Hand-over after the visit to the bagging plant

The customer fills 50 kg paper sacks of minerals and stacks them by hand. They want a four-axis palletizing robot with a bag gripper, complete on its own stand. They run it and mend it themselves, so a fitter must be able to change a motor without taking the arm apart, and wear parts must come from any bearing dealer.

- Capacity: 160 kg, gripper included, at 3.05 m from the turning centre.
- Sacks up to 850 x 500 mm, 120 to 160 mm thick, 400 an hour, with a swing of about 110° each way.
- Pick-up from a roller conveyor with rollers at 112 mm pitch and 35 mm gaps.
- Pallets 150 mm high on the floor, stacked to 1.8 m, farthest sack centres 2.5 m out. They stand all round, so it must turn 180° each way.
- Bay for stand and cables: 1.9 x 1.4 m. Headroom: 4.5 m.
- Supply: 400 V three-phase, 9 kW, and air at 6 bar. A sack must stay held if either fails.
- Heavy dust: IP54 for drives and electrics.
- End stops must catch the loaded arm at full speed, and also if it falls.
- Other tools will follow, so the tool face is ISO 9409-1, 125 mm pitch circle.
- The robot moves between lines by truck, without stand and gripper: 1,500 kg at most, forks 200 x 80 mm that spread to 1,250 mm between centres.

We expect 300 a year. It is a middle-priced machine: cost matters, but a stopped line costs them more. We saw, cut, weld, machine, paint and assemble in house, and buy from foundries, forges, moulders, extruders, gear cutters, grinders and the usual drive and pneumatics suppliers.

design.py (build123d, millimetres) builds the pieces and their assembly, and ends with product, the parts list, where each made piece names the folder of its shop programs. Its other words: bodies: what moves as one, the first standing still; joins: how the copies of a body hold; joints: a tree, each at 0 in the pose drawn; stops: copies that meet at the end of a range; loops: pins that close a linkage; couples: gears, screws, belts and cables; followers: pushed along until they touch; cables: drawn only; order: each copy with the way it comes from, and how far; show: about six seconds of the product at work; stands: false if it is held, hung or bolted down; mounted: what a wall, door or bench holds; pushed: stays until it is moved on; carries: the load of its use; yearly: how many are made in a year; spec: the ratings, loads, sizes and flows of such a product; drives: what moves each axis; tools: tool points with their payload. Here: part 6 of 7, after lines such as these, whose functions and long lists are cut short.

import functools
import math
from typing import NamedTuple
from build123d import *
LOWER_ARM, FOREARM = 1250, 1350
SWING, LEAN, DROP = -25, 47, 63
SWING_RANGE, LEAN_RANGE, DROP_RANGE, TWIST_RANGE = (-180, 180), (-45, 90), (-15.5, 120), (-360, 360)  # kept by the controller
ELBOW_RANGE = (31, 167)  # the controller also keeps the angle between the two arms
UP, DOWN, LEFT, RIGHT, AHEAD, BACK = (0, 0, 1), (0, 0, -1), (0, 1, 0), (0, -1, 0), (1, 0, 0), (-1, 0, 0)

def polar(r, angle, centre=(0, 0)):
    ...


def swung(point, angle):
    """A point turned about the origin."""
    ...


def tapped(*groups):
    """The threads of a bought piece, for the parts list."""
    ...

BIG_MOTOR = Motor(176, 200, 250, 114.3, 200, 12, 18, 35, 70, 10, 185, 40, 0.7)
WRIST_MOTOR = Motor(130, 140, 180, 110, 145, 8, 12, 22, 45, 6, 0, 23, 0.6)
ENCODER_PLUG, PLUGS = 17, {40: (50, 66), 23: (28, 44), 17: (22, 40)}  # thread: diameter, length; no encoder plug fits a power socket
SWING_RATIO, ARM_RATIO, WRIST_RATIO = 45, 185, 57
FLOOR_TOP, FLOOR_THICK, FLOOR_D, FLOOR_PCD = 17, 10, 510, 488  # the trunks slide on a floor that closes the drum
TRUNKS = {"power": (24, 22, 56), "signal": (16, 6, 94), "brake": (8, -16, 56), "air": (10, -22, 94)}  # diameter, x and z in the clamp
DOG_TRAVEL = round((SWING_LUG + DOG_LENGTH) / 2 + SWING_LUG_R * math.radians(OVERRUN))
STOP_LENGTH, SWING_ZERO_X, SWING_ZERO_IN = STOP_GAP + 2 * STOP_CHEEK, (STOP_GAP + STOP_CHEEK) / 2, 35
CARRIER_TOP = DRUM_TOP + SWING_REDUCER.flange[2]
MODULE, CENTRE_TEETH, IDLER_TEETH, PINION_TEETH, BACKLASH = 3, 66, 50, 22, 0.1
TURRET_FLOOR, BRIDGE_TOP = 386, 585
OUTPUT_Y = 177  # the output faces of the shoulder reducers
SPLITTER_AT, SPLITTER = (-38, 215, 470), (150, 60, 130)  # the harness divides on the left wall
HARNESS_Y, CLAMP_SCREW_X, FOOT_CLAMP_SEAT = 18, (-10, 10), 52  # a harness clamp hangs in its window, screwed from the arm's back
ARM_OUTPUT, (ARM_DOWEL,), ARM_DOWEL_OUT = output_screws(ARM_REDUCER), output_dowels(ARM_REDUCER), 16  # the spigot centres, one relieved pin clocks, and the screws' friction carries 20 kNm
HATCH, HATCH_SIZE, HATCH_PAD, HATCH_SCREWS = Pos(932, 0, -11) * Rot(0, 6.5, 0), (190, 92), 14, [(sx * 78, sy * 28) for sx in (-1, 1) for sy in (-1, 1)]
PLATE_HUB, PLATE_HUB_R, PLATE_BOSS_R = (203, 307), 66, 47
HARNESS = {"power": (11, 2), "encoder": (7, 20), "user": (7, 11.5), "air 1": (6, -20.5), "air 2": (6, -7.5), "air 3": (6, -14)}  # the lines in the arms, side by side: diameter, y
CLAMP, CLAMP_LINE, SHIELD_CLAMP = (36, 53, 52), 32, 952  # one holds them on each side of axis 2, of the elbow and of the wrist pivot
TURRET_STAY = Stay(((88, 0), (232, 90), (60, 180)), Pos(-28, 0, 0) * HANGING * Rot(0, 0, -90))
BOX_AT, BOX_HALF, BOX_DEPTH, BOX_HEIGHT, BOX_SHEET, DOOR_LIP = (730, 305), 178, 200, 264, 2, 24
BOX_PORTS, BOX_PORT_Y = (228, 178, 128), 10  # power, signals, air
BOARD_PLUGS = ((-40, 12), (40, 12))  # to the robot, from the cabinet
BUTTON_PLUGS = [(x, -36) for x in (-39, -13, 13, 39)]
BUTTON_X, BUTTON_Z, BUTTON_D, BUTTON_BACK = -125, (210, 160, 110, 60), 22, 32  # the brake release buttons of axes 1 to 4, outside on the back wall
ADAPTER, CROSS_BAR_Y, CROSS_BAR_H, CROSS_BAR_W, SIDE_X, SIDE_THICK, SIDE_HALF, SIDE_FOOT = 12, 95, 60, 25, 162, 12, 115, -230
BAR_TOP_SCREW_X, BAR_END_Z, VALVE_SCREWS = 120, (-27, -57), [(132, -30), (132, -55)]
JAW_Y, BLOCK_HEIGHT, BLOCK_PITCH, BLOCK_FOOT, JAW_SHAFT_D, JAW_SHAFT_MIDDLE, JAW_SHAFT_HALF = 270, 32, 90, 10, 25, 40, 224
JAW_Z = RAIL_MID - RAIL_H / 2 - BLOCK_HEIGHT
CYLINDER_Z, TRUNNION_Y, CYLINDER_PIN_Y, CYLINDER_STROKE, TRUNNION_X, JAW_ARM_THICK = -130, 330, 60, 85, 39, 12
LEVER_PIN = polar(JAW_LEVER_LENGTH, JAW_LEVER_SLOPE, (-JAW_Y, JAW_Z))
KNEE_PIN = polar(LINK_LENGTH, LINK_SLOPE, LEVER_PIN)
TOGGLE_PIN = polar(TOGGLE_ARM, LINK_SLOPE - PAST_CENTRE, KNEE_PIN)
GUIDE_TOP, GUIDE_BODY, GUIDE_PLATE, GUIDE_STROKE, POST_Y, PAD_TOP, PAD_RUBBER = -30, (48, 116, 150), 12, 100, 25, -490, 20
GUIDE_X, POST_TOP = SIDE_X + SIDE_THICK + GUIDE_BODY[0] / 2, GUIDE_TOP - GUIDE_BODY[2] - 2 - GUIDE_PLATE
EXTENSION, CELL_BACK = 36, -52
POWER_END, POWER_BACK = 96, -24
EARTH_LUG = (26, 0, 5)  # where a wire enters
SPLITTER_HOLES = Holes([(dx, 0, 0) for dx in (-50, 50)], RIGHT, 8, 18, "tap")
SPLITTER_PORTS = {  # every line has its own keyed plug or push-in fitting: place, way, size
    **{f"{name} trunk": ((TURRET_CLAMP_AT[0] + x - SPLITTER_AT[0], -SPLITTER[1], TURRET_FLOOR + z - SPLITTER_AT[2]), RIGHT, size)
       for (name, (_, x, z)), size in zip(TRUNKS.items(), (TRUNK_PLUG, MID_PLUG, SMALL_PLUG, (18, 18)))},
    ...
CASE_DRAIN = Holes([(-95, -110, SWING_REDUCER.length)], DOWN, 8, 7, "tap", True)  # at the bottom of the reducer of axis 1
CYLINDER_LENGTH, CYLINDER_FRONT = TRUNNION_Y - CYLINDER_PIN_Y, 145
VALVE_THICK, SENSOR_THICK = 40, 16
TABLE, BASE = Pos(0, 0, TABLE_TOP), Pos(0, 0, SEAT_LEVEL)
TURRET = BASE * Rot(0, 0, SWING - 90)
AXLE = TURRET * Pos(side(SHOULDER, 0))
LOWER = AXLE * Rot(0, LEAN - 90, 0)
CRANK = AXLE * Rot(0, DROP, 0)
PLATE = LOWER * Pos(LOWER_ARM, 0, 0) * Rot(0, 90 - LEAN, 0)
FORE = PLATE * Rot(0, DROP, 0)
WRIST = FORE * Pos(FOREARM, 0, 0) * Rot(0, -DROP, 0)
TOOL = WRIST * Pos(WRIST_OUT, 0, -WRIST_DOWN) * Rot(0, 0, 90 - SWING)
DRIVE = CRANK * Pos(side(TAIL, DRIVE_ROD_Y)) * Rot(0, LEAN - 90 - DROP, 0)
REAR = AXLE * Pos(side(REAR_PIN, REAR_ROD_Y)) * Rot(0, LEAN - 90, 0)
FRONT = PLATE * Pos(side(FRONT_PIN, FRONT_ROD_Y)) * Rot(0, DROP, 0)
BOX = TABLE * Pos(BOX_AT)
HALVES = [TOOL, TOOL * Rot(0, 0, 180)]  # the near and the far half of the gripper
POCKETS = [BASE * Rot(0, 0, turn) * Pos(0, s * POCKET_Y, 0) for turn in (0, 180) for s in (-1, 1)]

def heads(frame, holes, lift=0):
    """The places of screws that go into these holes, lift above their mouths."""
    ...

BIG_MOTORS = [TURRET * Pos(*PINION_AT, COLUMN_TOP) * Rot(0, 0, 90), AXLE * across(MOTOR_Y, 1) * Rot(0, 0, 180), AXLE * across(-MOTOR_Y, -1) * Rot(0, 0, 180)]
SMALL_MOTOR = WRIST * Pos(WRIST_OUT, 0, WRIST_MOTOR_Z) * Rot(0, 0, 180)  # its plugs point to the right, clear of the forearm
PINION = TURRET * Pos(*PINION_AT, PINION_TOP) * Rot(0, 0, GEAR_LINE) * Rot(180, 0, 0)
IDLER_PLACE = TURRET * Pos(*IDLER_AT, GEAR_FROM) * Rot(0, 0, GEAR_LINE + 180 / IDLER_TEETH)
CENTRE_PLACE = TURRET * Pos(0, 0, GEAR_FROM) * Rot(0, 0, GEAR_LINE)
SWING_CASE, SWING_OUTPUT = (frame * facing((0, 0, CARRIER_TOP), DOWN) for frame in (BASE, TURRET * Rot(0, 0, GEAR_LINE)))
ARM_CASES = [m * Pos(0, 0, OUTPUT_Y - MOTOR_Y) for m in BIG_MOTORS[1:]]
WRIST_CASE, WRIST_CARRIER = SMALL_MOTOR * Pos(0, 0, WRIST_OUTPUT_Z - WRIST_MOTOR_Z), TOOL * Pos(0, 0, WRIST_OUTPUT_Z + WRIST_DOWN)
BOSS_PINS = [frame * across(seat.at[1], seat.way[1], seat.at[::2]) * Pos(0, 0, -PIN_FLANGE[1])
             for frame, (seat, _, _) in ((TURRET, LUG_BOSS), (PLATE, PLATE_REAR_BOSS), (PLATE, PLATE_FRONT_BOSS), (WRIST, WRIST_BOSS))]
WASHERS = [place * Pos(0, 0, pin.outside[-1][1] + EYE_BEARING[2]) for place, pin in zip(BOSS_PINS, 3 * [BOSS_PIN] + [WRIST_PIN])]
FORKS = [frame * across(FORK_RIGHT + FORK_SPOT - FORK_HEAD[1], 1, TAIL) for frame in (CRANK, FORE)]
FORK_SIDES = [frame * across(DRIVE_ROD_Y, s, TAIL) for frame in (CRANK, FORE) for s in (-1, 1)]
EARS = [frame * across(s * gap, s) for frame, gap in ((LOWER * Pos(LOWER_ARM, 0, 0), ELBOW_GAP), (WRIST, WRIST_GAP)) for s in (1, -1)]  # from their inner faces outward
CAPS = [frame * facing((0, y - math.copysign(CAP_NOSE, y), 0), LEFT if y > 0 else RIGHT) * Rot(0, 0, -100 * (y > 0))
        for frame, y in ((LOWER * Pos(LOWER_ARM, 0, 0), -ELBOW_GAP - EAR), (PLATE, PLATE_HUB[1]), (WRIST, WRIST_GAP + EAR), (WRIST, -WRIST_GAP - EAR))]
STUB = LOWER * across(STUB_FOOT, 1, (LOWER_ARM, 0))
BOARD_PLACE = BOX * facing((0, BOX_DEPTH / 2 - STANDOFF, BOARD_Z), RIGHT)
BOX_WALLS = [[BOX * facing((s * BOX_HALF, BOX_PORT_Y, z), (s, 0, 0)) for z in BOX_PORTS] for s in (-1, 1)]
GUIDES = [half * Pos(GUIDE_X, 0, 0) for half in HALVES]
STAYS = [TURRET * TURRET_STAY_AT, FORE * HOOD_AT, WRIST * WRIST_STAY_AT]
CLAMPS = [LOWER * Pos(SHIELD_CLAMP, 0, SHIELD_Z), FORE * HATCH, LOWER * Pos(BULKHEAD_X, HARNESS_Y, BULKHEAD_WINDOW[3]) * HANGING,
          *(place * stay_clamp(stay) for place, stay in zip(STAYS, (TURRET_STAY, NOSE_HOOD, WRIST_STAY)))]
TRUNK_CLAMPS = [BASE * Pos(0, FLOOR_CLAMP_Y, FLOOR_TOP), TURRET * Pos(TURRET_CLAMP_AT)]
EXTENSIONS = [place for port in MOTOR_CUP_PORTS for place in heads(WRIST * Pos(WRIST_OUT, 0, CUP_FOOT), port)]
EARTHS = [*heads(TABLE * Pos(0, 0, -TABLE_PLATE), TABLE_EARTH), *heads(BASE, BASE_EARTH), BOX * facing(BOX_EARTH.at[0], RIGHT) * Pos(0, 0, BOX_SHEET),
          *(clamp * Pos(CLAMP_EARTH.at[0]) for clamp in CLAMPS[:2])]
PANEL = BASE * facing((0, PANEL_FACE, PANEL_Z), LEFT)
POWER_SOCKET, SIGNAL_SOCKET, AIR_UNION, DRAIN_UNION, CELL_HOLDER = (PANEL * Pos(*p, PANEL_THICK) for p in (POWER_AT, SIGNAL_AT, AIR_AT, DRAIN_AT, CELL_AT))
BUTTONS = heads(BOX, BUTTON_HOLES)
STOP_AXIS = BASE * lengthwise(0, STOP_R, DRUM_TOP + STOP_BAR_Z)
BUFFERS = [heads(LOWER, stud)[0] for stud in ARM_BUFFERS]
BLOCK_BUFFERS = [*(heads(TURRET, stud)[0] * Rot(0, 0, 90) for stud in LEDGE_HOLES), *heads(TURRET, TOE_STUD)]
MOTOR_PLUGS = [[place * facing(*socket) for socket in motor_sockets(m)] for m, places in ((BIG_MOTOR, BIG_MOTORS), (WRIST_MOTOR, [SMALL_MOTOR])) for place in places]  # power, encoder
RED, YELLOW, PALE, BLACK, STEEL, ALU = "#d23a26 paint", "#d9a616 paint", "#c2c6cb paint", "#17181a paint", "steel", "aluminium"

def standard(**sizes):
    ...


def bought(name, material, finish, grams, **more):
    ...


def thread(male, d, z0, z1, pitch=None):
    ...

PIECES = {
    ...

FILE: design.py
    "Gland nut": bought("gland lock nut M32x1.5", "brass", "nickel", 25, threads=thread(False, 32, 0, 6)),
    "Power socket": bought("heavy-duty rectangular connector size 24B with keyed plug, 690 V, 9 poles of 70 A, 3 of 16 A and earth", "aluminium", "#8d9195 paint", 780),
    "Release button": bought("guarded push button 22 mm IP65, one make contact 24 V 3 A", "PA6", "black plastic", 40, threads=thread(True, BUTTON_D, 0, -14)),
    "Button nut": bought("panel nut M22x1.5", "brass", "nickel", 10, threads=thread(False, BUTTON_D, 0, 5)),
    "Drain fitting": bought("push-in fitting M8 for 8 mm hose", "brass", "nickel", 18, threads=thread(True, 8, 0, -6)),
    "Drain union": bought("bulkhead union M16 for 8 mm hose with screw plug", "brass", "nickel", 50, threads=thread(True, 16, 0, -16, 1.5)),
    "Panel socket": bought("round signal socket with keyed plug, M32, 48 poles, 60 V 5 A", "zinc", "nickel", 260, threads=thread(True, 32, 0, -16)),
    "Air fitting": bought("push-in bulkhead union M16 with reducers for 5 to 10 mm hose", "brass", "nickel", 35, threads=thread(True, 16, 0, -16, 1.5)),
    "Fitting nut": bought("bulkhead nut M16x1.5", "brass", "nickel", 8, threads=thread(False, 16, 0, 5, 1.5)),
    "Motor plug": bought("keyed motor power plug M40, 630 V 70 A", "zinc", "black plastic", 380, threads=thread(False, BIG_MOTOR.plug, 0, -8)),
    "Wrist motor plug": bought("keyed motor power plug M23, 630 V 30 A", "zinc", "black plastic", 90, threads=thread(False, WRIST_MOTOR.plug, 0, -8)),
    "Encoder plug": bought("keyed encoder plug M17, 17 poles, 60 V 3 A", "zinc", "black plastic", 45, threads=thread(False, ENCODER_PLUG, 0, -8)),
    "Harness splitter": bought("sealed harness breakout block with a keyed plug for each line, 690 V 70 A, and air manifold with push-in fittings", "PA6", "black plastic", 2100, threads=tapped(SPLITTER_HOLES)),
    "Valve block": bought("block of two spring-returned 5/2 solenoid valves 24 V 3 W with check valves and pressure switch", "aluminium", "#c9c8bd paint", 520),
    "Bag sensor": bought("photoelectric sensor 24 V 1 W", "ABS", "black plastic", 45),
    "Rail cap": bought("profile end cap 40x80", "PA6", "black plastic", 14),
    "Trunnion screw": bought("shoulder screw ISO 7379 10x10 M8", "steel", "blackened steel", 20, threads=thread(True, 8, 0, -13)),
    **{name: {"bought": f"ORING {bore}x3"} for name, bore in (("Swing O-ring", 415), ("Arm O-ring", 315), ("Wrist O-ring", 141), ("Motor O-ring", 122), ("Wrist motor O-ring", 118), ("Tube O-ring", 99))},
    # Screws are of grade 12.9 and set in threadlocker, which also seals those that pass a grease room; the carriers and the deck lie on liquid gasket
    **{name: {"bought": f"ISO4762 {size}", "finish": RED} for name, size in (("Swing case screw", "M16x50"), ("Cheek screw", "M12x55"), ("Cap screw", "M8x20"), ("Pin screw", "M8x20"), ("End screw", "M12x25"),
                                                                             ("Fork screw", "M12x35"), ("Bracket screw", "M16x50"), ("Wrist case screw", "M8x45"), ("Cover screw", "M6x16"))},
    **{name: {"bought": f"ISO4762 {size}"} for name, size in (
        ("Base bolt", "M20x60"), ("Pocket screw", "M12x55"), ("Tube screw", "M6x16"), ("Box screw", "M8x16"), ("Door screw", "M4x8"), ("Board screw", "M3x6"), ("Segment screw", "M10x40"), ("Gear screw", "M6x25"),
        ("Turret screw", "M16x130"), ("Corner screw", "M16x50"), ("Splitter screw", "M8x40"), ("Motor screw", "M12x35"), ("Output screw", "M16x140"), ("Shield screw", "M6x16"), ("Stub screw", "M10x30"),
        ("Wrist motor screw", "M8x20"), ("Flange screw", "M10x30"), ("User bracket screw", "M6x12"), ("Tool screw", "M10x25"), ("Bar screw", "M8x25"), ("Side screw", "M8x25"), ("Lug screw", "M6x50"),
        ("Block screw", "M8x20"), ("Comb screw", "M6x55"), ("Guide screw", "M8x60"), ("Pad screw", "M8x16"), ("Valve screw", "M6x50"), ("Sensor arm screw", "M6x16"), ("Sensor screw", "M4x20"),
        ("Connector plate screw", "M6x16"), ("Socket screw", "M4x10"), ("Stop block screw", "M16x40"), ("Doubler screw", "M4x8"), ("Floor screw", "M6x20"), ("Trunk clamp screw", "M6x25"),
        ("Stay screw", "M6x12"), ("Buffer screw", "M10x20"), ("End bar screw", "M8x30"))},
    **standard(Base_dowel="ISO2338 20x50", Turret_dowel="ISO2338 12x30", Tool_dowel="ISO2338 10x20", Standoff="STANDOFF M3x10",
               Post_stud="ISO4026 M8x25", Bar_set_screw="ISO4026 M8x12", Hub_screw="ISO4026 M8x8", Wrist_hub_screw="ISO4026 M5x5",
               Door_nut="CLINCH M4", Earth_nut="CLINCH M6", Stop_pin="ISO2338 25x50", Turret_washer="ISO7089 M16", Trunk_clamp_nut="ISO4032 M6"),
}


def n(name, first=1, last=None):
    """The copies of a piece, first to last."""
    return [f"{name}-{k}" for k in range(first, (last or first) + 1)]


def ones(*names):
    return [f"{name}-1" for name in names]


def point(frame, *p):
    return list((frame * Pos(*p)).position) if p else list(frame.position)


def way(frame, direction):
    return list(Vector(point(frame, direction)) - frame.position)


def big_motor(k):
    return [*(f"Motor {part}-{k}" for part in ("frame", "stator", "brake", "encoder", "end shield")), *n("Motor bearing", 2 * k - 1, 2 * k)]


def arm_case(k):
    return [f"Arm reducer case-{k}", *n("Arm main bearing", 2 * k - 1, 2 * k)]


def arm_output(k):
    return [f"Arm carrier-{k}", *n("Arm cycloid disc", 2 * k - 1, 2 * k)]


def arm_screws(k):
    return n("Output screw", len(ARM_OUTPUT) * (k - 1) + 1, len(ARM_OUTPUT) * k)


def stay(k, name):
    return [f"{name}-1", f"Harness clamp-{k + 3}", *pair("Stay screw", k), *pair("Stay screw", k + 3)]


def cap(k):
    return [f"Pivot cap-{k}", *n("Cap screw", 3 * k - 2, 3 * k), f"Grease nipple-{k + 2}"]


ROD_PINS = [*n("Boss pin", 1, 3), "Wrist pin-1"]


def boss_pin(k):
    return [ROD_PINS[k - 1], *n("Pin screw", 3 * k - 2, 3 * k), f"Eye inner ring-{k}", f"End washer-{k}", f"End screw-{k}"]


def fork_pin(k):
    return [f"{part}-{k}" for part in ("Fork pin", "Fork bush", "Fork screw", "Drive inner ring")] + pair("Guide washer", k) + pair("Fork spacer", k)


def pair(name, k):
    return n(name, 2 * k - 1, 2 * k)


def four(name, k):
    return n(name, 4 * k - 3, 4 * k)


SMALL_MOTOR_PARTS = [*(f"Wrist motor {part}-1" for part in ("frame", "stator", "brake", "encoder", "end shield")), *n("Wrist motor bearing", 1, 2)]
JAWS = {1: "near", 2: "far"}
BODIES = {
    "base": ones("Base", "Table plate"),
    "turret": [*ones("Turret", "Turntable", "Swing carrier", "Stop segment", "Idler pin", "Idler inner ring", "Pinion outer ring", "Tube seal", "Rod bracket", "Harness splitter"), *n("Swing cycloid disc", 1, 2), *n("Swing input bearing", 1, 2),
               *stay(1, "Turret stay"), "Trunk clamp-2", *n("Floor screw", 5, 6), *n("Turret washer", 1, 14),
               *ones("Turret pin", "Pin circlip", "Fall buffer"), *n("Block buffer", 1, 3), *n("Buffer screw", 1, 3), *n("Clocking dowel", 2, 4), *n("Encoder plug", 1, 3),
               *n("Segment screw", 1, 3), *n("Turret dowel", 1, 2), *n("Turret screw", 1, 9), *n("Corner screw", 1, 5), *n("Bracket screw", 1, 4), *n("Splitter screw", 1, 2),
               *big_motor(1), *big_motor(2), *big_motor(3), *n("Motor O-ring", 1, 3), *n("Motor screw", 1, 12), *n("Motor plug", 1, 3), *arm_case(1), *arm_case(2), *n("Arm O-ring", 1, 4),
               *n("Motor flange", 1, 2), *n("Cheek screw", 1, 32), *n("Drain plug", 1, 3), *n("Grease nipple", 1, 2), "Grease nipple-8", *boss_pin(1)],
    "stop dog": ones("Stop dog"),
    "centre gear": [*ones("Centre gear", "Swing input sleeve"), *n("Gear screw", 1, 8)],
    "idler": ones("Idler", "Idler outer ring", "Idler circlip"),
    "rotor 1": ones("Motor rotor", "Pinion shaft", "Hub screw", "Pinion inner ring"),
    "rotor 2": ["Motor rotor-2", "Arm input gear-1", "Hub screw-2"],
    "rotor 3": ["Motor rotor-3", "Arm input gear-2", "Hub screw-3"],
    "lower arm": [*ones("Lower arm", "Cable shield", "Foot outer ring", "Stub axle", "Lock nut", "Harness clamp", "Pivot shim"), *arm_output(1), *arm_screws(1), "Output dowel-1", *n("Shield screw", 1, 4), *n("Pivot seal", 1, 2), *n("Taper cup", 1, 2),
                  *n("Taper cone", 5, 6), *cap(1), *n("Stub screw", 1, 6), *n("Arm buffer", 1, 2), *n("Seal circlip", 1, 2), "Harness clamp-3", *n("Foot clamp screw", 1, 2), "Grease nipple-9", "Earth terminal-4"],
    "crank": [*ones("Crank", "Foot inner ring"), *arm_output(2), *arm_screws(2), "Output dowel-2", *fork_pin(1)],
    "drive rod": ["Drive rod-1", *pair("Drive outer ring", 1), *pair("Drive circlip", 1)],
    "forearm": [*ones("Forearm", "Elbow shaft", "Wrist shaft", "Forearm cover"), "Harness clamp-2", *n("Cover screw", 1, 6), "Earth terminal-5", *n("Taper cone", 1, 4), *fork_pin(2),
                *n("Pivot sleeve", 1, 4), *n("Pivot nut", 1, 2), *stay(2, "Nose hood")],
    "elbow plate": [*ones("Elbow plate", "Plate seal"), *n("Taper cup", 5, 6), *cap(2), *boss_pin(2), *boss_pin(3)],
    "rear rod": ["Rear rod-1", *pair("Eye outer ring", 1), *pair("Eye circlip", 1)],
    "front rod": ["Front rod-1", *pair("Eye outer ring", 2), *pair("Eye circlip", 2)],
    "wrist": [*ones("Wrist housing", "Motor cup", "Wrist reducer case", "Wrist O-ring", "Wrist motor O-ring", "User bracket"), *n("Wrist main bearing", 1, 2), *n("Wrist case screw", 1, 12), *SMALL_MOTOR_PARTS,
              *n("Wrist motor screw", 1, 4), "Wrist motor plug-1", "Encoder plug-4", "Wrist dowel-1", *n("Pivot seal", 3, 4), *n("Taper cup", 3, 4), *cap(3), *cap(4), *boss_pin(4), "Grease nipple-7", "Drain plug-4",
              *n("Grease extension", 1, 2), *n("Pivot shim", 2, 3), *n("User bracket screw", 1, 4), *n("Seal circlip", 3, 4), *stay(3, "Wrist stay"),
              *n("Air fitting", 1, 3), *n("Fitting nut", 1, 3), "Panel socket-3", "Gland nut-7"],
    "rotor 4": ones("Wrist motor rotor", "Wrist input gear", "Wrist hub screw"),
    "tool": [*ones("Tool flange", "Wrist carrier", "Adapter plate", "Valve block", "Sensor arm", "Bag sensor", "Pilot ring", "Tool dowel", "Sensor doubler"), *n("Doubler screw", 1, 3), "Wrist dowel-2", "Drain plug-5", *n("Flange screw", 1, 6), *n("Tool screw", 1, 6), *n("Side screw", 1, 12),
             *(copy for name in ("Wrist cycloid disc", "Cross bar", "Side plate", "Gripper rail", "Cylinder lug", "End bar", "Toggle pin", "Pad cylinder", "Valve screw", "Sensor arm screw", "Sensor screw") for copy in n(name, 1, 2)),
             *n("Bar screw", 1, 4), *n("Rail cap", 1, 4), *n("Pillow block", 1, 4), *n("Block screw", 1, 8), *n("Guide screw", 1, 8), *n("Lug screw", 1, 4), *n("Trunnion bracket", 1, 4), *n("End bar screw", 1, 8), *n("Toggle circlip", 1, 4)],
    **{f"{jaw} jaw": [f"Jaw shaft-{k}", f"Jaw lever-{k}", f"Link bush-{2 * k - 1}", *(copy for name in ("Jaw arm", "Jaw pin", "Comb bar", "Pillow insert") for copy in pair(name, k)),
                      *four("Comb screw", k), *four("Finger", k), *four("Finger pin", k)] for k, jaw in JAWS.items()},
    **{f"{jaw} toggle": [f"Toggle-{k}", f"Toggle bush-{k}", f"Link bush-{2 * k}", f"Fork end pin-{k}", *pair("Fork end circlip", k)] for k, jaw in JAWS.items()},
    **{f"{jaw} link": [*pair("Jaw link", k), *pair("Link pin", k), *four("Link circlip", k)] for k, jaw in JAWS.items()},
    **{f"{jaw} cylinder": [f"Jaw cylinder-{k}", *pair("Trunnion screw", k)] for k, jaw in JAWS.items()},
    **{f"{jaw} piston": [f"Jaw piston-{k}"] for k, jaw in JAWS.items()},
    "pad": [*ones("Press pad", "Pad facing"), *n("Pad piston", 1, 2), *n("Pad post", 1, 4), *n("Post stud", 1, 4), *n("Pad screw", 1, 4)],
}
ACROSS_ARM = way(TURRET, LEFT)


def hinge(name, on, moves, frame, axis=ACROSS_ARM, **more):
    return {"name": name, "type": "hinge", "on": on, "moves": moves, "at": point(frame), "axis": list(axis), **more}


def from_pose(limits, pose):
    return [limit - pose for limit in limits]


JOINTS = [
    hinge("axis 1", "base", "turret", BASE * Pos(0, 0, CARRIER_TOP), UP, range=from_pose(SWING_RANGE, SWING)),
    hinge("axis 2", "turret", "lower arm", AXLE * Pos(0, OUTPUT_Y, 0), range=from_pose(LEAN_RANGE, LEAN), after={"axis 3": 90 + LEAN_RANGE[1] - ELBOW_RANGE[1] - DROP}),
    hinge("axis 3", "turret", "crank", AXLE * Pos(0, -OUTPUT_Y, 0), range=from_pose(DROP_RANGE, DROP),
          after={"axis 2": ELBOW_RANGE[0] - 90 + DROP_RANGE[1] - LEAN, "axis 1": -SWING, "axis 4": SWING - 90}),
    hinge("elbow", "lower arm", "forearm", PLATE),
    hinge("drive rod pin", "crank", "drive rod", DRIVE),
    hinge("plate pivot", "lower arm", "elbow plate", PLATE * Pos(0, sum(PLATE_HUB) / 2, 0)),
    hinge("rear rod pin", "turret", "rear rod", REAR),
    hinge("wrist pivot", "forearm", "wrist", WRIST),
    hinge("front rod pin", "elbow plate", "front rod", FRONT),
    hinge("axis 4", "wrist", "tool", WRIST_CARRIER, UP, range=from_pose(TWIST_RANGE, -SWING)),
    hinge("centre gear", "turret", "centre gear", CENTRE_PLACE, UP),
    hinge("idler", "turret", "idler", IDLER_PLACE, UP),
    hinge("rotor 1", "turret", "rotor 1", BIG_MOTORS[0], UP),
    hinge("rotor 2", "turret", "rotor 2", BIG_MOTORS[1]),
    hinge("rotor 3", "turret", "rotor 3", BIG_MOTORS[2]),
    hinge("rotor 4", "wrist", "rotor 4", SMALL_MOTOR, UP),
    *(joint for half, jaw in zip(HALVES, JAWS.values()) for joint in (
        hinge(f"{jaw} jaw", "tool", f"{jaw} jaw", half * Pos(0, -JAW_Y, JAW_Z), way(half, BACK)),
        hinge(f"{jaw} toggle", "tool", f"{jaw} toggle", half * Pos(0, *TOGGLE_PIN), way(half, AHEAD)),
        hinge(f"{jaw} knee", f"{jaw} toggle", f"{jaw} link", half * Pos(0, *KNEE_PIN), way(half, BACK)),
        hinge(f"{jaw} trunnion", "tool", f"{jaw} cylinder", half * Pos(0, -TRUNNION_Y, CYLINDER_Z), way(half, AHEAD)),
        {"name": f"{jaw} stroke", "type": "slide", "on": f"{jaw} cylinder", "moves": f"{jaw} piston", "at": point(half, 0, CYLINDER_FRONT - TRUNNION_Y, CYLINDER_Z), "axis": way(half, RIGHT), "range": [0, CYLINDER_STROKE]})),
    {"name": "stop dog", "type": "slide", "on": "base", "moves": "stop dog", "at": point(STOP_AXIS), "axis": list(AHEAD), "range": [-DOG_TRAVEL, DOG_TRAVEL]},
    {"name": "pad stroke", "type": "slide", "on": "tool", "moves": "pad", "at": point(GUIDES[0], 0, 0, POST_TOP), "axis": list(DOWN), "range": [0, GUIDE_STROKE]},
]
LOOPS = [
    {"between": ["drive rod", "forearm"], "at": point(DRIVE, LOWER_ARM, 0, 0), "axis": ACROSS_ARM},
    {"between": ["rear rod", "elbow plate"], "at": point(REAR, LOWER_ARM, 0, 0), "axis": ACROSS_ARM},
    {"between": ["front rod", "wrist"], "at": point(FRONT, FOREARM, 0, 0), "axis": ACROSS_ARM},
    *({"between": [f"{jaw} {first}", f"{jaw} {second}"], "at": point(half, 0, *pin), "axis": way(half, AHEAD)} for half, jaw in zip(HALVES, JAWS.values())
      for first, second, pin in (("piston", "toggle", (-CYLINDER_PIN_Y, CYLINDER_Z)), ("link", "jaw", LEVER_PIN))),
]
COUPLES = [
    {"follows": "centre gear", "drive": "axis 1", "ratio": -SWING_RATIO, "between": ones("Swing input sleeve", "Swing carrier"), "unit": True},
    {"follows": "idler", "drive": "centre gear", "ratio": -CENTRE_TEETH / IDLER_TEETH, "between": ones("Idler", "Centre gear")},
    {"follows": "rotor 1", "drive": "idler", "ratio": -IDLER_TEETH / PINION_TEETH, "between": ones("Pinion shaft", "Idler")},
    *({"follows": f"rotor {k + 1}", "drive": f"axis {k + 1}", "ratio": ARM_RATIO, "between": [f"Arm input gear-{k}", f"Arm carrier-{k}"], "unit": True} for k in (1, 2)),
    {"follows": "rotor 4", "drive": "axis 4", "ratio": WRIST_RATIO, "between": ones("Wrist input gear", "Wrist carrier"), "unit": True},
]
STOPS = [{"joint": "stop dog", "at": s * DOG_TRAVEL, "between": ["Stop dog-1", f"Swing buffer-{k}"]} for k, s in ((1, -1), (2, 1))]
# Torque: the lesser of the reducer's rating and the motor's torque through the gearing at 85 %; the cylinders at 5 and 7 bar.
# Speed: the top speed. The big motors give their rated torque to 1500 rpm (49 degrees a second on axes 2 and 3); faster moves are short, and draw on their overload.
DRIVES = [
    {"joint": "axis 1", "by": ["Motor stator-1", "Motor rotor-1"], "rated": 3900, "peak": 9800, "speed": 130, "brake": True},
    {"joint": "axis 2", "by": ["Motor stator-2", "Motor rotor-2"], "rated": 5400, "peak": 13500, "speed": 110, "brake": True},
    {"joint": "axis 3", "by": ["Motor stator-3", "Motor rotor-3"], "rated": 5400, "peak": 13500, "speed": 110, "brake": True},
    {"joint": "axis 4", "by": ones("Wrist motor stator", "Wrist motor rotor"), "rated": 410, "peak": 1030, "speed": 315, "brake": True},
    *({"joint": f"{jaw} stroke", "by": [f"Jaw piston-{k}", f"Jaw cylinder-{k}"], "rated": 1400, "peak": 1950, "speed": 300} for k, jaw in JAWS.items()),
    {"joint": "pad stroke", "by": ones("Pad cylinder", "Pad piston"), "rated": 650, "peak": 900, "speed": 300},
]


def joined(how, firsts, seconds):
    """Copy by copy, or each of them to the one."""
    return [[a, b, how] for a, b in zip(firsts, seconds if isinstance(seconds, list) else [seconds] * len(firsts))]


def twice(copies):
    return [copy for copy in copies for _ in range(2)]


LEGS = n("Table leg", 1, 2) + n("Table post", 1, 2)
JOINS = [
    # MIG fillet welds
    *joined("weld", n("Long beam", 1, 2) + n("Cross beam", 1, 4), "Table plate-1"), *(join for beam in n("Long beam", 1, 2) for join in joined("weld", n("Cross beam", 1, 4), beam)),
    *(join for beam in n("Long beam", 1, 2) for join in joined("weld", n("Seat beam", 1, 2), beam)), *joined("weld", n("Seat pad", 1, 4), twice(n("Seat beam", 1, 2))), *joined("weld", n("Seat pad", 1, 4), "Table plate-1"),
    *joined("weld", LEGS, n("Long beam", 1, 2) * 2), *joined("weld", LEGS, twice(["Cross beam-1", "Cross beam-4"])), *joined("weld", n("Sole plate", 1, 4), LEGS),
    *(join for name in ("Long rail", "Long brace") for join in joined("weld", LEGS, n(name, 1, 2) * 2)), *(join for name in ("Cross rail", "Cross brace") for join in joined("weld", LEGS, twice(n(name, 1, 2)))),
    *(join for a, b in (("Pocket strut", "Pocket foot"), ("Pocket gusset", "Pocket foot"), ("Pocket gusset", "Pocket strut"), ("Pocket ring", "Pocket strut"), ("Pocket ring", "Pocket gusset"), ("Lifting eye", "Pocket ring"))
      for join in joined("weld", n(a, 1, 4), n(b, 1, 4))),
    *joined("weld", n("Jaw lever", 1, 2), n("Jaw shaft", 1, 2)), *joined("weld", n("Trunnion bracket", 1, 4), twice(n("End bar", 1, 2))),
    # round dowels are m6 in H7, and slide in the second piece
    *joined("press", n("Base dowel", 1, 2), ["Seat pad-2", "Seat pad-4"]), *joined("press", n("Turret dowel", 1, 2), "Turret-1"), *joined("press", ones("Turret pin", "Stop pin"), ones("Turntable", "Base")),
    *joined("press", n("Clocking dowel", 1, 4), ones("Base", "Swing carrier", "Turret", "Turret")), *joined("press", n("Wrist dowel", 1, 2), ones("Wrist housing", "Wrist carrier")),
    *joined("press", n("Output dowel", 1, 2), n("Arm carrier", 1, 2)), ["Tube bush-1", "Cable tube-1", "press"],
    *joined("glue", n("Swing buffer", 1, 2), "Stop block-1"),
    *joined("press", [*n("Standoff", 1, 4), *n("Door nut", 1, 4), "Earth nut-1"], "Junction box-1"),  # clinched into the sheet
    *joined("press", ones("Idler pin", "Idler inner ring", "Idler outer ring", "Pinion inner ring", "Tube seal", "Foot inner ring", "Plate seal"),
            ones("Turntable", "Idler pin", "Idler", "Pinion shaft", "Turret", "Crank", "Elbow plate")),
    *joined("press", n("Pivot seal", 1, 4), twice(ones("Lower arm", "Wrist housing"))), *joined("press", n("Taper cone", 5, 6), "Stub axle-1"),
    *joined("press", n("Taper cup", 5, 6), "Elbow plate-1"), *joined("press", n("Drive outer ring", 1, 2) + n("Eye outer ring", 1, 4), twice(ones("Drive rod", "Rear rod", "Front rod"))),
    *joined("press", n("Drive inner ring", 1, 2) + n("Eye inner ring", 1, 4), n("Fork pin", 1, 2) + ROD_PINS), *joined("press", n("Fork pin", 1, 2), ones("Crank", "Forearm")),
    *joined("press", ones("Tool dowel", "Pilot ring"), "Adapter plate-1"),
    *joined("press", n("Rail cap", 1, 4), twice(n("Gripper rail", 1, 2))),  # they hold by ribs
    *joined("press", n("Pillow insert", 1, 4), twice(n("Jaw shaft", 1, 2))),  # they slide on and lock by an eccentric collar
    *joined("press", n("Jaw pin", 1, 4) * 2, n("Jaw arm", 1, 4) + twice(n("Jaw shaft", 1, 2))),
    *joined("press", n("Fork end pin", 1, 2), n("Toggle", 1, 2)), *joined("press", n("Toggle bush", 1, 2), n("Toggle", 1, 2)),
    *(join for k in JAWS for join in (*joined("press", n("Toggle pin", 1, 2), f"Cylinder lug-{k}"), *joined("press", pair("Link bush", k), [f"Jaw lever-{k}", f"Toggle-{k}"]),
                                      *joined("press", twice(pair("Link pin", k)), pair("Jaw link", k) * 2), *joined("press", four("Finger pin", k), f"Comb bar-{2 * k - 1}"))),
    ["Pad facing-1", "Press pad-1", "glue"], ["Door gasket-1", "Box door-1", "glue"],
]


def put(copies, frame=BASE, direction=UP, travel=150):
    return {"put": [copies] if isinstance(copies, str) else copies, "from": way(frame, direction), "travel": travel}


def group(name, first, *steps):
    return {"group": name, "steps": [{"put": [first] if isinstance(first, str) else first}, *steps]}


def with_bearings(name, kind, k, frame, *more):
    """A rod with its two bearings and their circlips."""
    return group(name, f"{name.capitalize()}-1", *(put([f"{kind} inner ring-{e}", f"{kind} outer ring-{e}"], frame, LEFT, 50) for e in (2 * k - 1, 2 * k)), put(pair(f"{kind} circlip", k), frame, LEFT, 20), *more)


def stayed(k, name):
    strip, clamp, *screws = stay(k, name)
    return [group(name.lower(), strip, put(clamp, CLAMPS[k + 2], UP, 10), put(screws[2:], CLAMPS[k + 2], DOWN, 15)), put(f"@{name.lower()}", STAYS[k - 1], UP, 60), put(screws[:2], STAYS[k - 1], UP, 20)]


def capped(k):
    shim = [put(f"Pivot shim-{max(k - 1, 1)}", CAPS[k - 1], UP, 20)] if k != 2 else []
    return [*shim, put(f"Pivot cap-{k}", CAPS[k - 1], UP, 40), put(cap(k)[1:], CAPS[k - 1], UP, 30)]


def sealed(*ears):
    return [put(f"{name}-{k}", EARS[k - 1], UP, 80) for k in ears for name in ("Seal circlip", "Pivot seal")]


def pivoted(k, shaft):
    left, right = EARS[2 * k - 2:2 * k]
    return [*(put(copies, ear, UP, 80) for e, ear in ((2 * k - 1, left), (2 * k, right)) for copies in (f"Pivot sleeve-{e}", [f"Taper cone-{e}", f"Taper cup-{e}"])),
            put(shaft, left, UP, 380), put(f"Pivot nut-{k}", right, UP, 25)]


def pinned(k):
    return [put(ROD_PINS[k - 1], BOSS_PINS[k - 1], DOWN, 160), put(n("Pin screw", 3 * k - 2, 3 * k), BOSS_PINS[k - 1], DOWN, 30), *washered(k)]


def washered(k):
    return [put(f"End washer-{k}", WASHERS[k - 1], UP, 20), put(f"End screw-{k}", WASHERS[k - 1], UP, 30)]


def forked(k):
    return [put(pair("Guide washer", k), (CRANK, FORE)[k - 1], BACK, 190), put(f"Fork pin-{k}", FORKS[k - 1], DOWN, 90), put(f"Fork bush-{k}", FORKS[k - 1], UP, 40), put(f"Fork screw-{k}", FORKS[k - 1], UP, 45)]


def motor_on(k):
    place = BIG_MOTORS[k - 1]
    gear, hub = (f"Arm input gear-{k - 1}", ARM_CASES[k - 2]) if k > 1 else ("Pinion shaft-1", PINION)
    bearing = [put(ones("Pinion inner ring", "Pinion outer ring"), place, DOWN, 20)] if k == 1 else []
    return [group(f"motor {k}", [*big_motor(k), f"Motor rotor-{k}"], put(f"Motor O-ring-{k}", place, DOWN, 90), put(gear, place, DOWN, 80), put(f"Hub screw-{k}", hub, LEFT, 15), *bearing),
            put(f"@motor {k}", place, UP, 320), put(four("Motor screw", k), place, UP, 260),
            {"put": [f"Motor plug-{k}", f"Encoder plug-{k}"], "path": [way(place, (0, 0, -15)), way(place, (0, 55, 0)), way(place, (0, 0, 250))]}]


def shoulder_drive(k):
    place = ARM_CASES[k - 1]
    return [group(f"reducer {k + 1}", [*arm_case(k), *arm_output(k)], put(f"Arm O-ring-{2 * k - 1}", place, UP, 40), put(f"Arm O-ring-{2 * k}", place, DOWN, 110), put(f"Output dowel-{k}", place, DOWN, 30)),
            put(f"Clocking dowel-{k + 2}", place, UP, 40), put(f"@reducer {k + 1}", place, UP, 170), put(arm_screws(k), place, UP, 180), put(f"Motor flange-{k}", place, UP, 50),
            put([*n("Cheek screw", 16 * k - 15, 16 * k), f"Drain plug-{k}", f"Grease nipple-{k}"], place, UP, 90), *motor_on(k + 1)]


def jaw_on(k):
    half, jaw = HALVES[k - 1], JAWS[k]
    ends = list(zip((2 * k - 1, 2 * k), (BACK, AHEAD)))
    return [group(f"{jaw} comb", f"Comb bar-{2 * k}", put(four("Finger", k), half, DOWN, 130), put(f"Comb bar-{2 * k - 1}", half, UP, 40), put(four("Finger pin", k), half, RIGHT, 50)),
            group(f"{jaw} toggle", f"Toggle-{k}", put([f"Toggle bush-{k}", f"Link bush-{2 * k}"], half, AHEAD, 30)), put(f"@{jaw} toggle", half, DOWN, 120), put(f"Toggle pin-{k}", half, AHEAD, 60),
            *(put(f"Toggle circlip-{e}", half, out, 10) for e, out in ends),
            group(f"{jaw} shaft", f"Jaw shaft-{k}", put(f"Jaw lever-{k}", half, AHEAD, 240), put(f"Link bush-{2 * k - 1}", half, AHEAD, 20),
                  *(put([f"Pillow block-{e}", f"Pillow insert-{e}"], half, out, 130) for e, out in ends), *(put(f"Jaw arm-{e}", half, out, 30) for e, out in ends), put(pair("Jaw pin", k), half, RIGHT, 50)),
            put(f"@{jaw} shaft", half, RIGHT, 200), put(four("Block screw", k), half, DOWN, 30),
            group(f"{jaw} link", f"Jaw link-{2 * k - 1}", put(pair("Link pin", k), half, AHEAD, 20)), put(f"@{jaw} link", half, BACK, 30), put(f"Jaw link-{2 * k}", half, AHEAD, 15),
            *(put(four("Link circlip", k)[e::2], half, out, 10) for e, out in enumerate((BACK, AHEAD))),
            group(f"{jaw} end bar", f"End bar-{k}", put(pair("Trunnion bracket", k), travel=20)), put(f"@{jaw} end bar", half, RIGHT, 120), put(four("End bar screw", k), half, DOWN, 40),
            put([f"Jaw cylinder-{k}", f"Jaw piston-{k}"], half, RIGHT, 380),
            *(put(f"Trunnion screw-{e}", half, out, 30) for (e, _), out in zip(ends, (AHEAD, BACK))), {"put": [f"Fork end pin-{k}"], "path": [way(half, (60, 0, 0)), way(half, (0, 0, -200))]},
            *(put(f"Fork end circlip-{e}", half, out, 30) for e, out in ends),
            put(f"@{jaw} comb", half, RIGHT, 250), put(four("Comb screw", k), half, RIGHT, 30)]


ORDER = [
    {"put": n("Sole plate", 1, 4)}, put(LEGS), put(n("Long brace", 1, 2) + n("Cross brace", 1, 2), travel=1120),
    put(n("Long rail", 1, 2), travel=620), put(n("Cross rail", 1, 2), travel=620), put(n("Long beam", 1, 2)), put(n("Cross beam", 1, 4), travel=160),
    put(n("Seat beam", 1, 2), travel=160), put(n("Seat pad", 1, 4)), put("Table plate-1"), put(n("Base dowel", 1, 2)),
    group("floor", "Base floor-1", put("Trunk clamp-1", travel=20), put(n("Floor washer", 5, 6), BASE, DOWN, 30), put(n("Trunk clamp screw", 1, 2), BASE, DOWN, 30), put(n("Trunk clamp nut", 1, 2), travel=15)),
    group("base", "Base-1", put("@floor", BASE, DOWN), put(n("Floor washer", 1, 4), BASE, DOWN, 40), put(n("Floor screw", 1, 4), BASE, DOWN, 40), put("Stop pin-1", travel=40)),
    put("@base"), put(n("Base bolt", 1, 8)), put(n("Earth terminal", 1, 2), travel=20), put("Clocking dowel-1", travel=30),
    group("reducer 1", [*ones("Swing reducer case", "Swing carrier", "Swing input sleeve"), *n("Swing main bearing", 1, 2), *n("Swing cycloid disc", 1, 2), *n("Swing input bearing", 1, 2)],
          put("Tube O-ring-1", BASE, DOWN, 20), put("Cable tube-1", BASE, DOWN, 280), put(n("Tube screw", 1, 6), BASE, DOWN, 25), put("Swing O-ring-1", BASE, DOWN, 40),
          put("Drain fitting-1", BASE, DOWN, 15), put("Clocking dowel-2", travel=30)),
    put("@reducer 1"), put(n("Swing case screw", 1, 20)),
    group("connectors", "Connector plate-1", put(["Power socket-1", "Panel socket-2", "Air fitting-4", "Drain union-1", "Encoder battery-1"], PANEL, UP, 60), put(n("Socket screw", 1, 4), PANEL, UP, 15),
          put([*n("Gland nut", 8, 9), *n("Fitting nut", 4, 5)], PANEL, DOWN, 60)),
    put("@connectors", PANEL, UP, 60), put(n("Connector plate screw", 1, 4), PANEL, UP, 25),
    put("Stop block-1"), put(n("Stop block screw", 1, 4), travel=120), put([*n("Swing buffer", 1, 2), "Stop dog-1"], travel=80), put("Stop bar-1", BASE, AHEAD, STOP_LENGTH + 10), put("Bar set screw-1", travel=25),
    group("turntable", "Turntable-1", put(ones("Idler pin", "Turret pin")), put("Drain plug-3", TURRET, BACK, 20), put("Stop segment-1"), put(n("Segment screw", 1, 3))),
    put("@turntable", travel=220), put("Centre gear-1"), put(n("Gear screw", 1, 8)),
    group("idler", "Idler-1", put(ones("Idler inner ring", "Idler outer ring")), put("Idler circlip-1", travel=20)), put("@idler"), put("Pin circlip-1", travel=35),
    group("turret", "Turret-1", put("Tube seal-1", TURRET, DOWN, 30), put(n("Turret dowel", 1, 2), TURRET, LEFT, 40)),
    put("@turret"), put(n("Turret washer", 1, 14)), put(n("Turret screw", 1, 9) + n("Corner screw", 1, 5)), put(n("Block buffer", 1, 2), TURRET, BACK, 30), put(n("Buffer screw", 1, 2), TURRET, BACK, 80),
    put("Harness splitter-1", TURRET, BACK, 220), put(n("Splitter screw", 1, 2), TURRET, LEFT, 50),
    put("Tube bush-1", travel=280), put("Trunk clamp-2", travel=40), put(n("Floor screw", 5, 6), travel=30), *stayed(1, "Turret stay"),
    put("Rod bracket-1", TURRET, LEFT, 60), put(n("Bracket screw", 1, 4), TURRET, LEFT, 60), put("Grease nipple-8", TURRET, BACK, 20), *motor_on(1),
    with_bearings("drive rod", "Drive", 1, DRIVE, *(put(f"Fork spacer-{k}", place, UP, 15) for k, place in enumerate(FORK_SIDES, 1))),
    group("shield", "Cable shield-1", put("Harness clamp-1", LOWER, UP, 30), put(n("Shield screw", 3, 4), LOWER, DOWN, 25), put("Earth terminal-4", LOWER, UP, 15)),  # shield and cover close over the harness, which the order leaves out
    group("cover", "Forearm cover-1", put("Harness clamp-2", CLAMPS[1], UP, 30), put(n("Cover screw", 5, 6), CLAMPS[1], DOWN, 25), put("Earth terminal-5", CLAMPS[1], UP, 15)),
    group("arm and crank", "Lower arm-1", *(put(f"Arm buffer-{k}", place, UP, 20) for k, place in enumerate(BUFFERS, 1)), *sealed(1, 2),
          put("Harness clamp-3", LOWER, BACK, 520), put(n("Foot clamp screw", 1, 2), LOWER, UP, 50), put(ones("Foot inner ring", "Foot outer ring"), LOWER, RIGHT, 40), put("@shield", LOWER, DOWN, 150), put(n("Shield screw", 1, 2), LOWER, DOWN, 30),
          put("Crank-1", LOWER, RIGHT, 130), put("@drive rod", DRIVE, AHEAD, 250), *forked(1)),
    put("@arm and crank", LOWER, AHEAD, 520), {"put": ["Block buffer-3"], "path": [way(BLOCK_BUFFERS[2], (0, 0, 5)), way(BLOCK_BUFFERS[2], (300, 0, 0))]},
    put("Buffer screw-3", BLOCK_BUFFERS[2], UP, 80), put("Fall buffer-1", BLOCK_BUFFERS[2], UP, 25),
    *shoulder_drive(1), *shoulder_drive(2),
    put("Forearm-1", LOWER, AHEAD, 300), *stayed(2, "Nose hood"), *pivoted(1, "Elbow shaft-1"), *capped(1),
    put("Stub axle-1", STUB, UP, 40), put(n("Stub screw", 1, 6), STUB, UP, 40), put("Grease nipple-9", STUB, LEFT, 20), *forked(2),
    group("plate", "Elbow plate-1", put(["Taper cone-5", "Taper cup-5"], PLATE, RIGHT, 60), put("Plate seal-1", PLATE, RIGHT, 20)),
    put("@plate", PLATE, LEFT, 130), put(["Taper cone-6", "Taper cup-6"], PLATE, LEFT, 60), put("Lock nut-1", PLATE, LEFT, 30), *capped(2),
    with_bearings("rear rod", "Eye", 1, REAR), put("@rear rod", REAR, UP, 200), *pinned(1), *pinned(2),
    group("reducer 4", [*ones("Wrist reducer case", "Wrist carrier"), *n("Wrist main bearing", 1, 2), *n("Wrist cycloid disc", 1, 2)], put("Wrist O-ring-1", travel=60), put("Wrist dowel-2", BASE, DOWN, 30)),
    group("motor 4", [*SMALL_MOTOR_PARTS, "Wrist motor rotor-1"], put("Wrist motor O-ring-1", BASE, DOWN, 60), put("Wrist input gear-1", BASE, DOWN, 60),
          put("Wrist hub screw-1", WRIST_CASE, LEFT, 15)),
    group("user bracket", "User bracket-1", put(n("Air fitting", 1, 3), WRIST, RIGHT, 30), put(n("Fitting nut", 1, 3), WRIST, LEFT, 15), put("Panel socket-3", WRIST, AHEAD, 30), put("Gland nut-7", WRIST, BACK, 15)),
    group("wrist", "Wrist housing-1", put("Wrist dowel-1", BASE, DOWN, 20), put("Motor cup-1", BASE, DOWN, 80), put("@reducer 4", BASE, DOWN, 100), put(n("Wrist case screw", 1, 12), BASE, DOWN, 60), put("Tool flange-1", BASE, DOWN, 30),
          put([*n("Flange screw", 1, 6), "Drain plug-5"], BASE, DOWN, 50), put("@motor 4", travel=520), put(n("Wrist motor screw", 1, 4), travel=220), put(["Wrist motor plug-1", "Encoder plug-4"], WRIST, RIGHT, 15),
          *(put(copy, place, UP, 50) for k, place in enumerate(EXTENSIONS) for copy in (f"Grease extension-{k + 1}", ("Grease nipple-7", "Drain plug-4")[k])), *sealed(3, 4), *stayed(3, "Wrist stay")),
    put("@wrist", FORE, AHEAD, 250), *pivoted(2, "Wrist shaft-1"), *capped(3), *capped(4),
    put("@cover", FORE * HATCH, DOWN, 75), put(n("Cover screw", 1, 4), FORE * HATCH, DOWN, 30),
    with_bearings("front rod", "Eye", 2, FRONT), put("@front rod", FRONT, UP, 200), *pinned(3), *pinned(4),
    put("@user bracket", WRIST, AHEAD, 120), put(n("User bracket screw", 1, 4), WRIST, AHEAD, 20),
    *(step for k in range(1, 5) for step in (
        group(f"pocket {k}", f"Pocket foot-{k}", put(f"Pocket strut-{k}"), put(f"Pocket gusset-{k}", POCKETS[k - 1], AHEAD, 30), put(f"Pocket ring-{k}"), put(f"Lifting eye-{k}")), put(f"@pocket {k}", POCKETS[k - 1], AHEAD, 150))),
    put(n("Pocket screw", 1, 8), travel=70),
    group("box", "Junction box-1", put([*n("Standoff", 1, 4), "Earth nut-1"], BASE, LEFT, 20), put(n("Door nut", 1, 2), BASE, BACK, 15), put(n("Door nut", 3, 4), BASE, AHEAD, 15),
          put("Earth terminal-3", BASE, RIGHT, 20), put(n("Gland", 1, 3), BASE, BACK, 30), put(n("Gland nut", 1, 3), BASE, AHEAD, 20),
          put(["Panel socket-1", *n("Gland", 4, 5)], BASE, AHEAD, 30), put(n("Gland nut", 4, 6), BASE, BACK, 20), put(n("Release button", 1, 4), BASE, LEFT, 40), put(n("Button nut", 1, 4), BASE, RIGHT, 35),
          put("Brake board-1", BASE, RIGHT, 210), put(n("Board screw", 1, 4), BASE, RIGHT, 20)),
    put("@box"), put(n("Box screw", 1, 4), travel=25),
    group("door", "Box door-1", put("Door gasket-1", BASE, LEFT, 30)), {"put": ["@door"], "path": [[0, -DOOR_LIP - 4, 0], [0, 0, 300]]}, put(n("Door screw", 1, 2), BASE, AHEAD, 15), put(n("Door screw", 3, 4), BASE, BACK, 15),
    group("cross bars", n("Cylinder lug", 1, 2), put(n("Cross bar", 1, 2), travel=30), put(n("Lug screw", 1, 4), travel=80)),

    group("gripper frame", "Adapter plate-1", put(ones("Tool dowel", "Pilot ring"), travel=30), put("@cross bars", BASE, DOWN), put(n("Bar screw", 1, 4), travel=35)),
    put("@gripper frame", BASE, DOWN), put(n("Tool screw", 1, 6), BASE, DOWN, 90),
    *(step for k, half in zip(JAWS, HALVES) for step in (
        put(f"Side plate-{k}", half, AHEAD, 40), put(f"Gripper rail-{k}", BASE, DOWN), put(n("Side screw", 6 * k - 5, 6 * k), half, AHEAD, 35), put(f"Rail cap-{2 * k - 1}", half, RIGHT, 20),
        put(f"Rail cap-{2 * k}", half, LEFT, 20))),
    *jaw_on(1), *jaw_on(2),
    *(step for k, half in zip(JAWS, HALVES) for step in (put([f"Pad cylinder-{k}", f"Pad piston-{k}"], half, AHEAD, 60), put(four("Guide screw", k), half, AHEAD, 70))),
    put(n("Post stud", 1, 4), BASE, DOWN, 30), put(n("Pad post", 1, 4), BASE, DOWN, 30), put("Press pad-1", TOOL, AHEAD, 560), put(n("Pad screw", 1, 4), BASE, DOWN, 90), put("Pad facing-1", TOOL, AHEAD, 560),
    put("Valve block-1", TOOL, RIGHT, 60), put(n("Valve screw", 1, 2), TOOL, RIGHT, 60), put("Sensor arm-1", TOOL, RIGHT, 30), put(n("Sensor arm screw", 1, 2), TOOL, RIGHT, 25),
    put(ones("Bag sensor", "Sensor doubler"), TOOL, RIGHT, 30), put(n("Sensor screw", 1, 2) + n("Doubler screw", 1, 3), TOOL, RIGHT, 30),
]

# ---------------------------------------------------------------- cables and hoses
CABLE, EARTH_WIRE, BLUE_HOSE, RED_HOSE, CLEAR_HOSE = "black rubber", "#8fae2a plastic", "#1c3f9c plastic", "#d01f2c plastic", "#e4e4de plastic"
FLOOR, SOCKET_END, SOCKET_BACK, FITTING_END, FITTING_BACK = Location(), 64, -16, 18, -16


def laid(d, finish, through):
    return {"d": d, "finish": finish, "through": [[body, list(at), list(heading)] for body, at, heading in through]}


def course(legs, radius):
    """Straights and bends along corners, given leg by leg as (body, frame, corner, corner, ...)."""
    corners = [(body, Vector(point(frame, p))) for body, frame, *points in legs for p in points]
    ways = [(b - a).normalized() for (_, a), (_, b) in zip(corners, corners[1:])]
    through = [(*corners[0], ways[0])]
    for k, (body, at) in enumerate(corners[1:-1], 1):
        room = min((at - corners[j][1]).length * (0.96 if j in (0, len(ways)) else 0.49) for j in (k - 1, k + 1))
        back = min(radius * math.tan(math.radians(ways[k - 1].get_angle(ways[k])) / 2), room)
        through += [(body, at - ways[k - 1] * back, ways[k - 1]), (body, at + ways[k] * back, ways[k])] if back > 2 else [(body, at, ways[k])]
    return [*through, (*corners[-1], ways[-1])]


def cable(d, finish, *legs, bend=0):
    return laid(d, finish, course(legs, bend or 3.6 * d))


def coiled(first, start, end, turns, last, d=5, r=21, finish=RED_HOSE):
    """A spiral hose or lead from the wrist to the gripper, between two legs."""
    axis, span = Plane(origin=point(TOOL, start), z_dir=Vector(end) - Vector(start)), (Vector(end) - Vector(start)).length
    coil = [("wrist" if k < 2 * turns else "tool", axis.from_local_coords((*polar(r, 90 * k), span * k / (4 * turns))),
             Vector(way(Location(axis), (*polar(2 * math.pi * r, 90 * k + 90), span / turns))).normalized()) for k in range(4 * turns + 1)]
    return laid(d, finish, course(first, 6 * d) + coil + course(last, 6 * d if finish == RED_HOSE else 90))


def along(body, place, *heights):
    return (body, place, *((0, 0, z) for z in heights))


def out_of_box(k, dz=0):
    return "base", BOX * Pos(-BOX_HALF, BOX_PORT_Y, BOX_PORTS[k] + dz), (40, 0, 0), (-75, 0, 0)


def at_splitter(name, *leads):
    """Places on the axis of a plug in the splitter, so far from its end."""
    at, way, (_, length) = SPLITTER_PORTS[name]
    return "turret", TURRET * Pos(SPLITTER_AT), *(tuple(Vector(at) + Vector(way) * (length + lead)) for lead in leads)


def trunk(name, socket, back, hand, height, tube, bend=0):
    """From the back of the connector plate through its clamp, round the drum in a loop, which takes up the twist of axis 1, and up the cable tube through the turret's clamp to the splitter."""
    (d, x, z), loop = TRUNKS[name], [(175, 25), (200, -105), (62, -218), (-80, -152), *[(-108, -16)] * (hand < 0)]
    return cable(d, CABLE, along("base", socket, back, back - 30), ("base", TRUNK_CLAMPS[0], (x, 50, z), (x, -92, z)),
                 ("base", BASE, *((hand * a, b, height) for a, b in loop), (*swung(tube, SWING - 90), height)),
                 ("turret", TURRET, (*tube, TURRET_FLOOR + z)), at_splitter(f"{name} trunk", 0), bend=bend)


def through_clamp(body, k, y, z=CLAMP_LINE, span=(-70, 50)):
    return body, CLAMPS[k], *((x, y, z) for x in span)


def to_the_elbow(name, y, z=CLAMP_LINE):
    """From the top of the splitter through the clamps on the turret and in the lower arm, between which the line bends about axis 2."""
    x, level = SPLITTER_AT[0] + SPLITTER_PORTS[name][0][0], TURRET_FLOOR + TURRET_STAY.legs[1][0] + z
    return [at_splitter(name, 0), ("turret", TURRET, (x, SPLITTER_AT[1] + SPLITTER_PORTS[name][0][1], level), (x, HARNESS_Y + y, level)), through_clamp("turret", 3, y, z, (70,)),
            ("lower arm", LOWER, (-30, HARNESS_Y + y, 70 - z)), through_clamp("lower arm", 2, y, z, (110, -60)), ("lower arm", LOWER, (560, y, -13 - z), (760, y, -13 - z))]


def round_the_elbow(y):
    """Over the shield's rolled end, in a loop that is long enough for the arm stretched out."""
    return [("lower arm", LOWER, (1080, y, -5), (1160, y, -35), (1130, y, -130), (1030, y, -185), (1050, y, -285)), ("forearm", FORE, (290, y, 80), (700, y, 85))]


def up_the_arm(name):
    """Through both arms, out under the hood on the forearm's nose and down through the clamp in the wrist's fork, in a loop beside the lever that is long enough for the forearm raised."""
    y = HARNESS[name][1]
    return [*to_the_elbow(name, y), through_clamp("lower arm", 0, y), *round_the_elbow(y), through_clamp("forearm", 1, y), through_clamp("forearm", 4, y, span=(140, -60)),
            ("wrist", WRIST, (95, y - 45, 290), (235, y - 35, 250)), through_clamp("wrist", 5, y, span=(85, -52))]


def to_earth(k, lug, order=1, body="base"):
    reach, _, height = EARTH_LUG
    return body, EARTHS[k], *[(lug * (reach + 35), 0, height), (lug * reach, 0, height)][::order]


def into_plug(body, motor, socket, lead=60):
    end = PLUGS[ENCODER_PLUG if socket else (BIG_MOTOR if motor < 3 else WRIST_MOTOR).plug][1]
    return along(body, MOTOR_PLUGS[motor][socket], end + lead, end)


def motor_lead(motor, socket, lead, *route):
    return cable((16, 8)[socket], CABLE, at_splitter(f"{('power', 'encoder')[socket]} {motor + 1}", 0, lead), ("turret", TURRET, *route), into_plug("turret", motor, socket))


VALVE_Y, VALVE_SIDES = -CROSS_BAR_Y - CROSS_BAR_W / 2 - VALVE_THICK / 2, (VALVE_SCREWS[0][0] - 24, VALVE_SCREWS[0][0] + 24)
# The controller stands in a cabinet of its own, with a breaker for each rail. The stop button and the fence's gate switch make the drivers brake, shut the brakes, and then drop the drivers' contactor. Its rails:
#   3 x 400 V, a servo driver for each axis, 60 A peak for axes 1 to 3 (6 mm2), 16 A for axis 4 (1.5 mm2), each with its earth core: through the box, power socket, power trunk, splitter, power lead, power plug
#   24 V 4 A, a relay contact for each brake: panel socket 1, brake board (clamp diodes, release buttons), brake lead, panel socket 2, splitter, two cores of each power lead
#   5 V 1 A, an encoder and a thermistor input for each axis: panel sockets 1 and 2, signal trunk, splitter, encoder lead, encoder plug
#   3.6 V, the encoders' battery in the connector plate, which keeps their turn counts with the robot unplugged: battery lead, two cores of the signal trunk, splitter, encoder leads
#   24 V 2 A, two valve outputs and inputs for the bag sensor, the pressure switch and the reed switches: signal trunk, splitter, user lead, panel socket 3, gripper leads
#   air at 6 bar: through the box, air union, air trunk, splitter, three hoses, air fittings, spiral hoses, valve block, cylinders; hoses are drawn as cables, without their bore
# The robot's own harness begins at the connector plate. With the plate off, its inserts come out of their housings and pass up the cable tube.
# Between the clamps of each joint the lines run in a braided sleeve, which is left out
CABLES = [
    # from the cabinet through the box to the connector plate
    cable(24, CABLE, ("base", FLOOR, (-500, 900, 12), (-200, 700, 12)), ("base", TABLE, (-150, 640, -900), (-60, 640, -300), (-40, 640, 14), (60, 490, 14), (900, 490, 14), (1075, 400, 60), (1075, 315, BOX_PORTS[0])),
          out_of_box(0), ("base", BASE, (350, 340, 215), (257, 535, 130)), along("base", POWER_SOCKET, POWER_END + 88, POWER_END), bend=85),
    cable(18, CABLE, along("base", BOX_WALLS[1][1], SOCKET_END), ("base", TABLE, (1045, 315, 178), (1040, 230, 50), (900, 150, 10), (640, 60, 10), (620, -80, 10), (860, -200, 10), (1080, -200, 10)),
          ("base", FLOOR, (1080, -200, 9), (1080, 200, 9)), bend=70),
    cable(10, CABLE, ("base", FLOOR, (1060, 400, 5), (1060, 100, 5)), ("base", TABLE, (1060, 100, 7), (960, 200, 7), (985, 315, 45), (985, 315, BOX_PORTS[2])),
          out_of_box(2), ("base", BASE, (330, 400, 110), (140, 520, 40), (-33, 520, 50)), along("base", AIR_UNION, FITTING_END + 110, FITTING_END), bend=44),
    cable(16, CABLE, ("base", BOX_WALLS[1][1], (0, 0, SOCKET_BACK)), out_of_box(1, 4), ("base", BASE, (330, 370, 165), (150, 480, 180)), along("base", SIGNAL_SOCKET * Pos(0, -4, 0), SOCKET_END + 80, SOCKET_END)),
    cable(8, CABLE, ("base", BOARD_PLACE, (*BOARD_PLUGS[0], 10), (*BOARD_PLUGS[0], 60)), ("base", BOX, (-70, BOX_PORT_Y, BOX_PORTS[1] - 8.2)),
          out_of_box(1, -8.2), ("base", BASE, (330, 370, 152), (150, 480, 167)), along("base", SIGNAL_SOCKET * Pos(0, 8.2, 0), SOCKET_END + 80, SOCKET_END)),
    # in the box: from the signal socket to the board, and from the board to the release buttons
    cable(8, CABLE, ("base", BOX, (BOX_HALF + SOCKET_BACK, BOX_PORT_Y, BOX_PORTS[1] - 11), (90, BOX_PORT_Y + 20, BOX_PORTS[1] - 20)), ("base", BOARD_PLACE, (*BOARD_PLUGS[1], 55), (*BOARD_PLUGS[1], 10))),
    *(cable(4, CABLE, ("base", BOARD_PLACE, (*plug, 10), (*plug, 50 + 6 * k)), along("base", button, -BUTTON_BACK - 28 - 6 * k, -BUTTON_BACK)) for k, (plug, button) in enumerate(zip(BUTTON_PLUGS, BUTTONS))),
    # trunks: power, signals, brakes and air; the battery's lead; and the drain hose of the reducer of axis 1
    trunk("power", POWER_SOCKET, POWER_BACK, 1, FLOOR_TOP + 13, (14, 2), 76),
    trunk("signal", SIGNAL_SOCKET * Pos(0, -4, 0), SOCKET_BACK, -1, 66, (-2, -20)),
    trunk("brake", SIGNAL_SOCKET * Pos(0, 8.2, 0), SOCKET_BACK, -1, 50, (-24, 14)),
    trunk("air", AIR_UNION, FITTING_BACK, -1, 84, (-30, -6)),
    cable(4, CABLE, along("base", CELL_HOLDER, CELL_BACK, CELL_BACK - 18), along("base", SIGNAL_SOCKET * Pos(-12, 2, 0), CELL_BACK - 18, SOCKET_BACK)),
    cable(8, CLEAR_HOSE, along("base", heads(SWING_CASE, CASE_DRAIN)[0], 20, 20 + 57), along("base", DRAIN_UNION, FITTING_BACK)),
    # power and encoder leads of axes 1 to 3
    motor_lead(0, 0, 125, (-290, -200, 490), (-281, -290, 560)),
    motor_lead(0, 1, 100, (-262, -170, 500), (-281, -240, 580)),
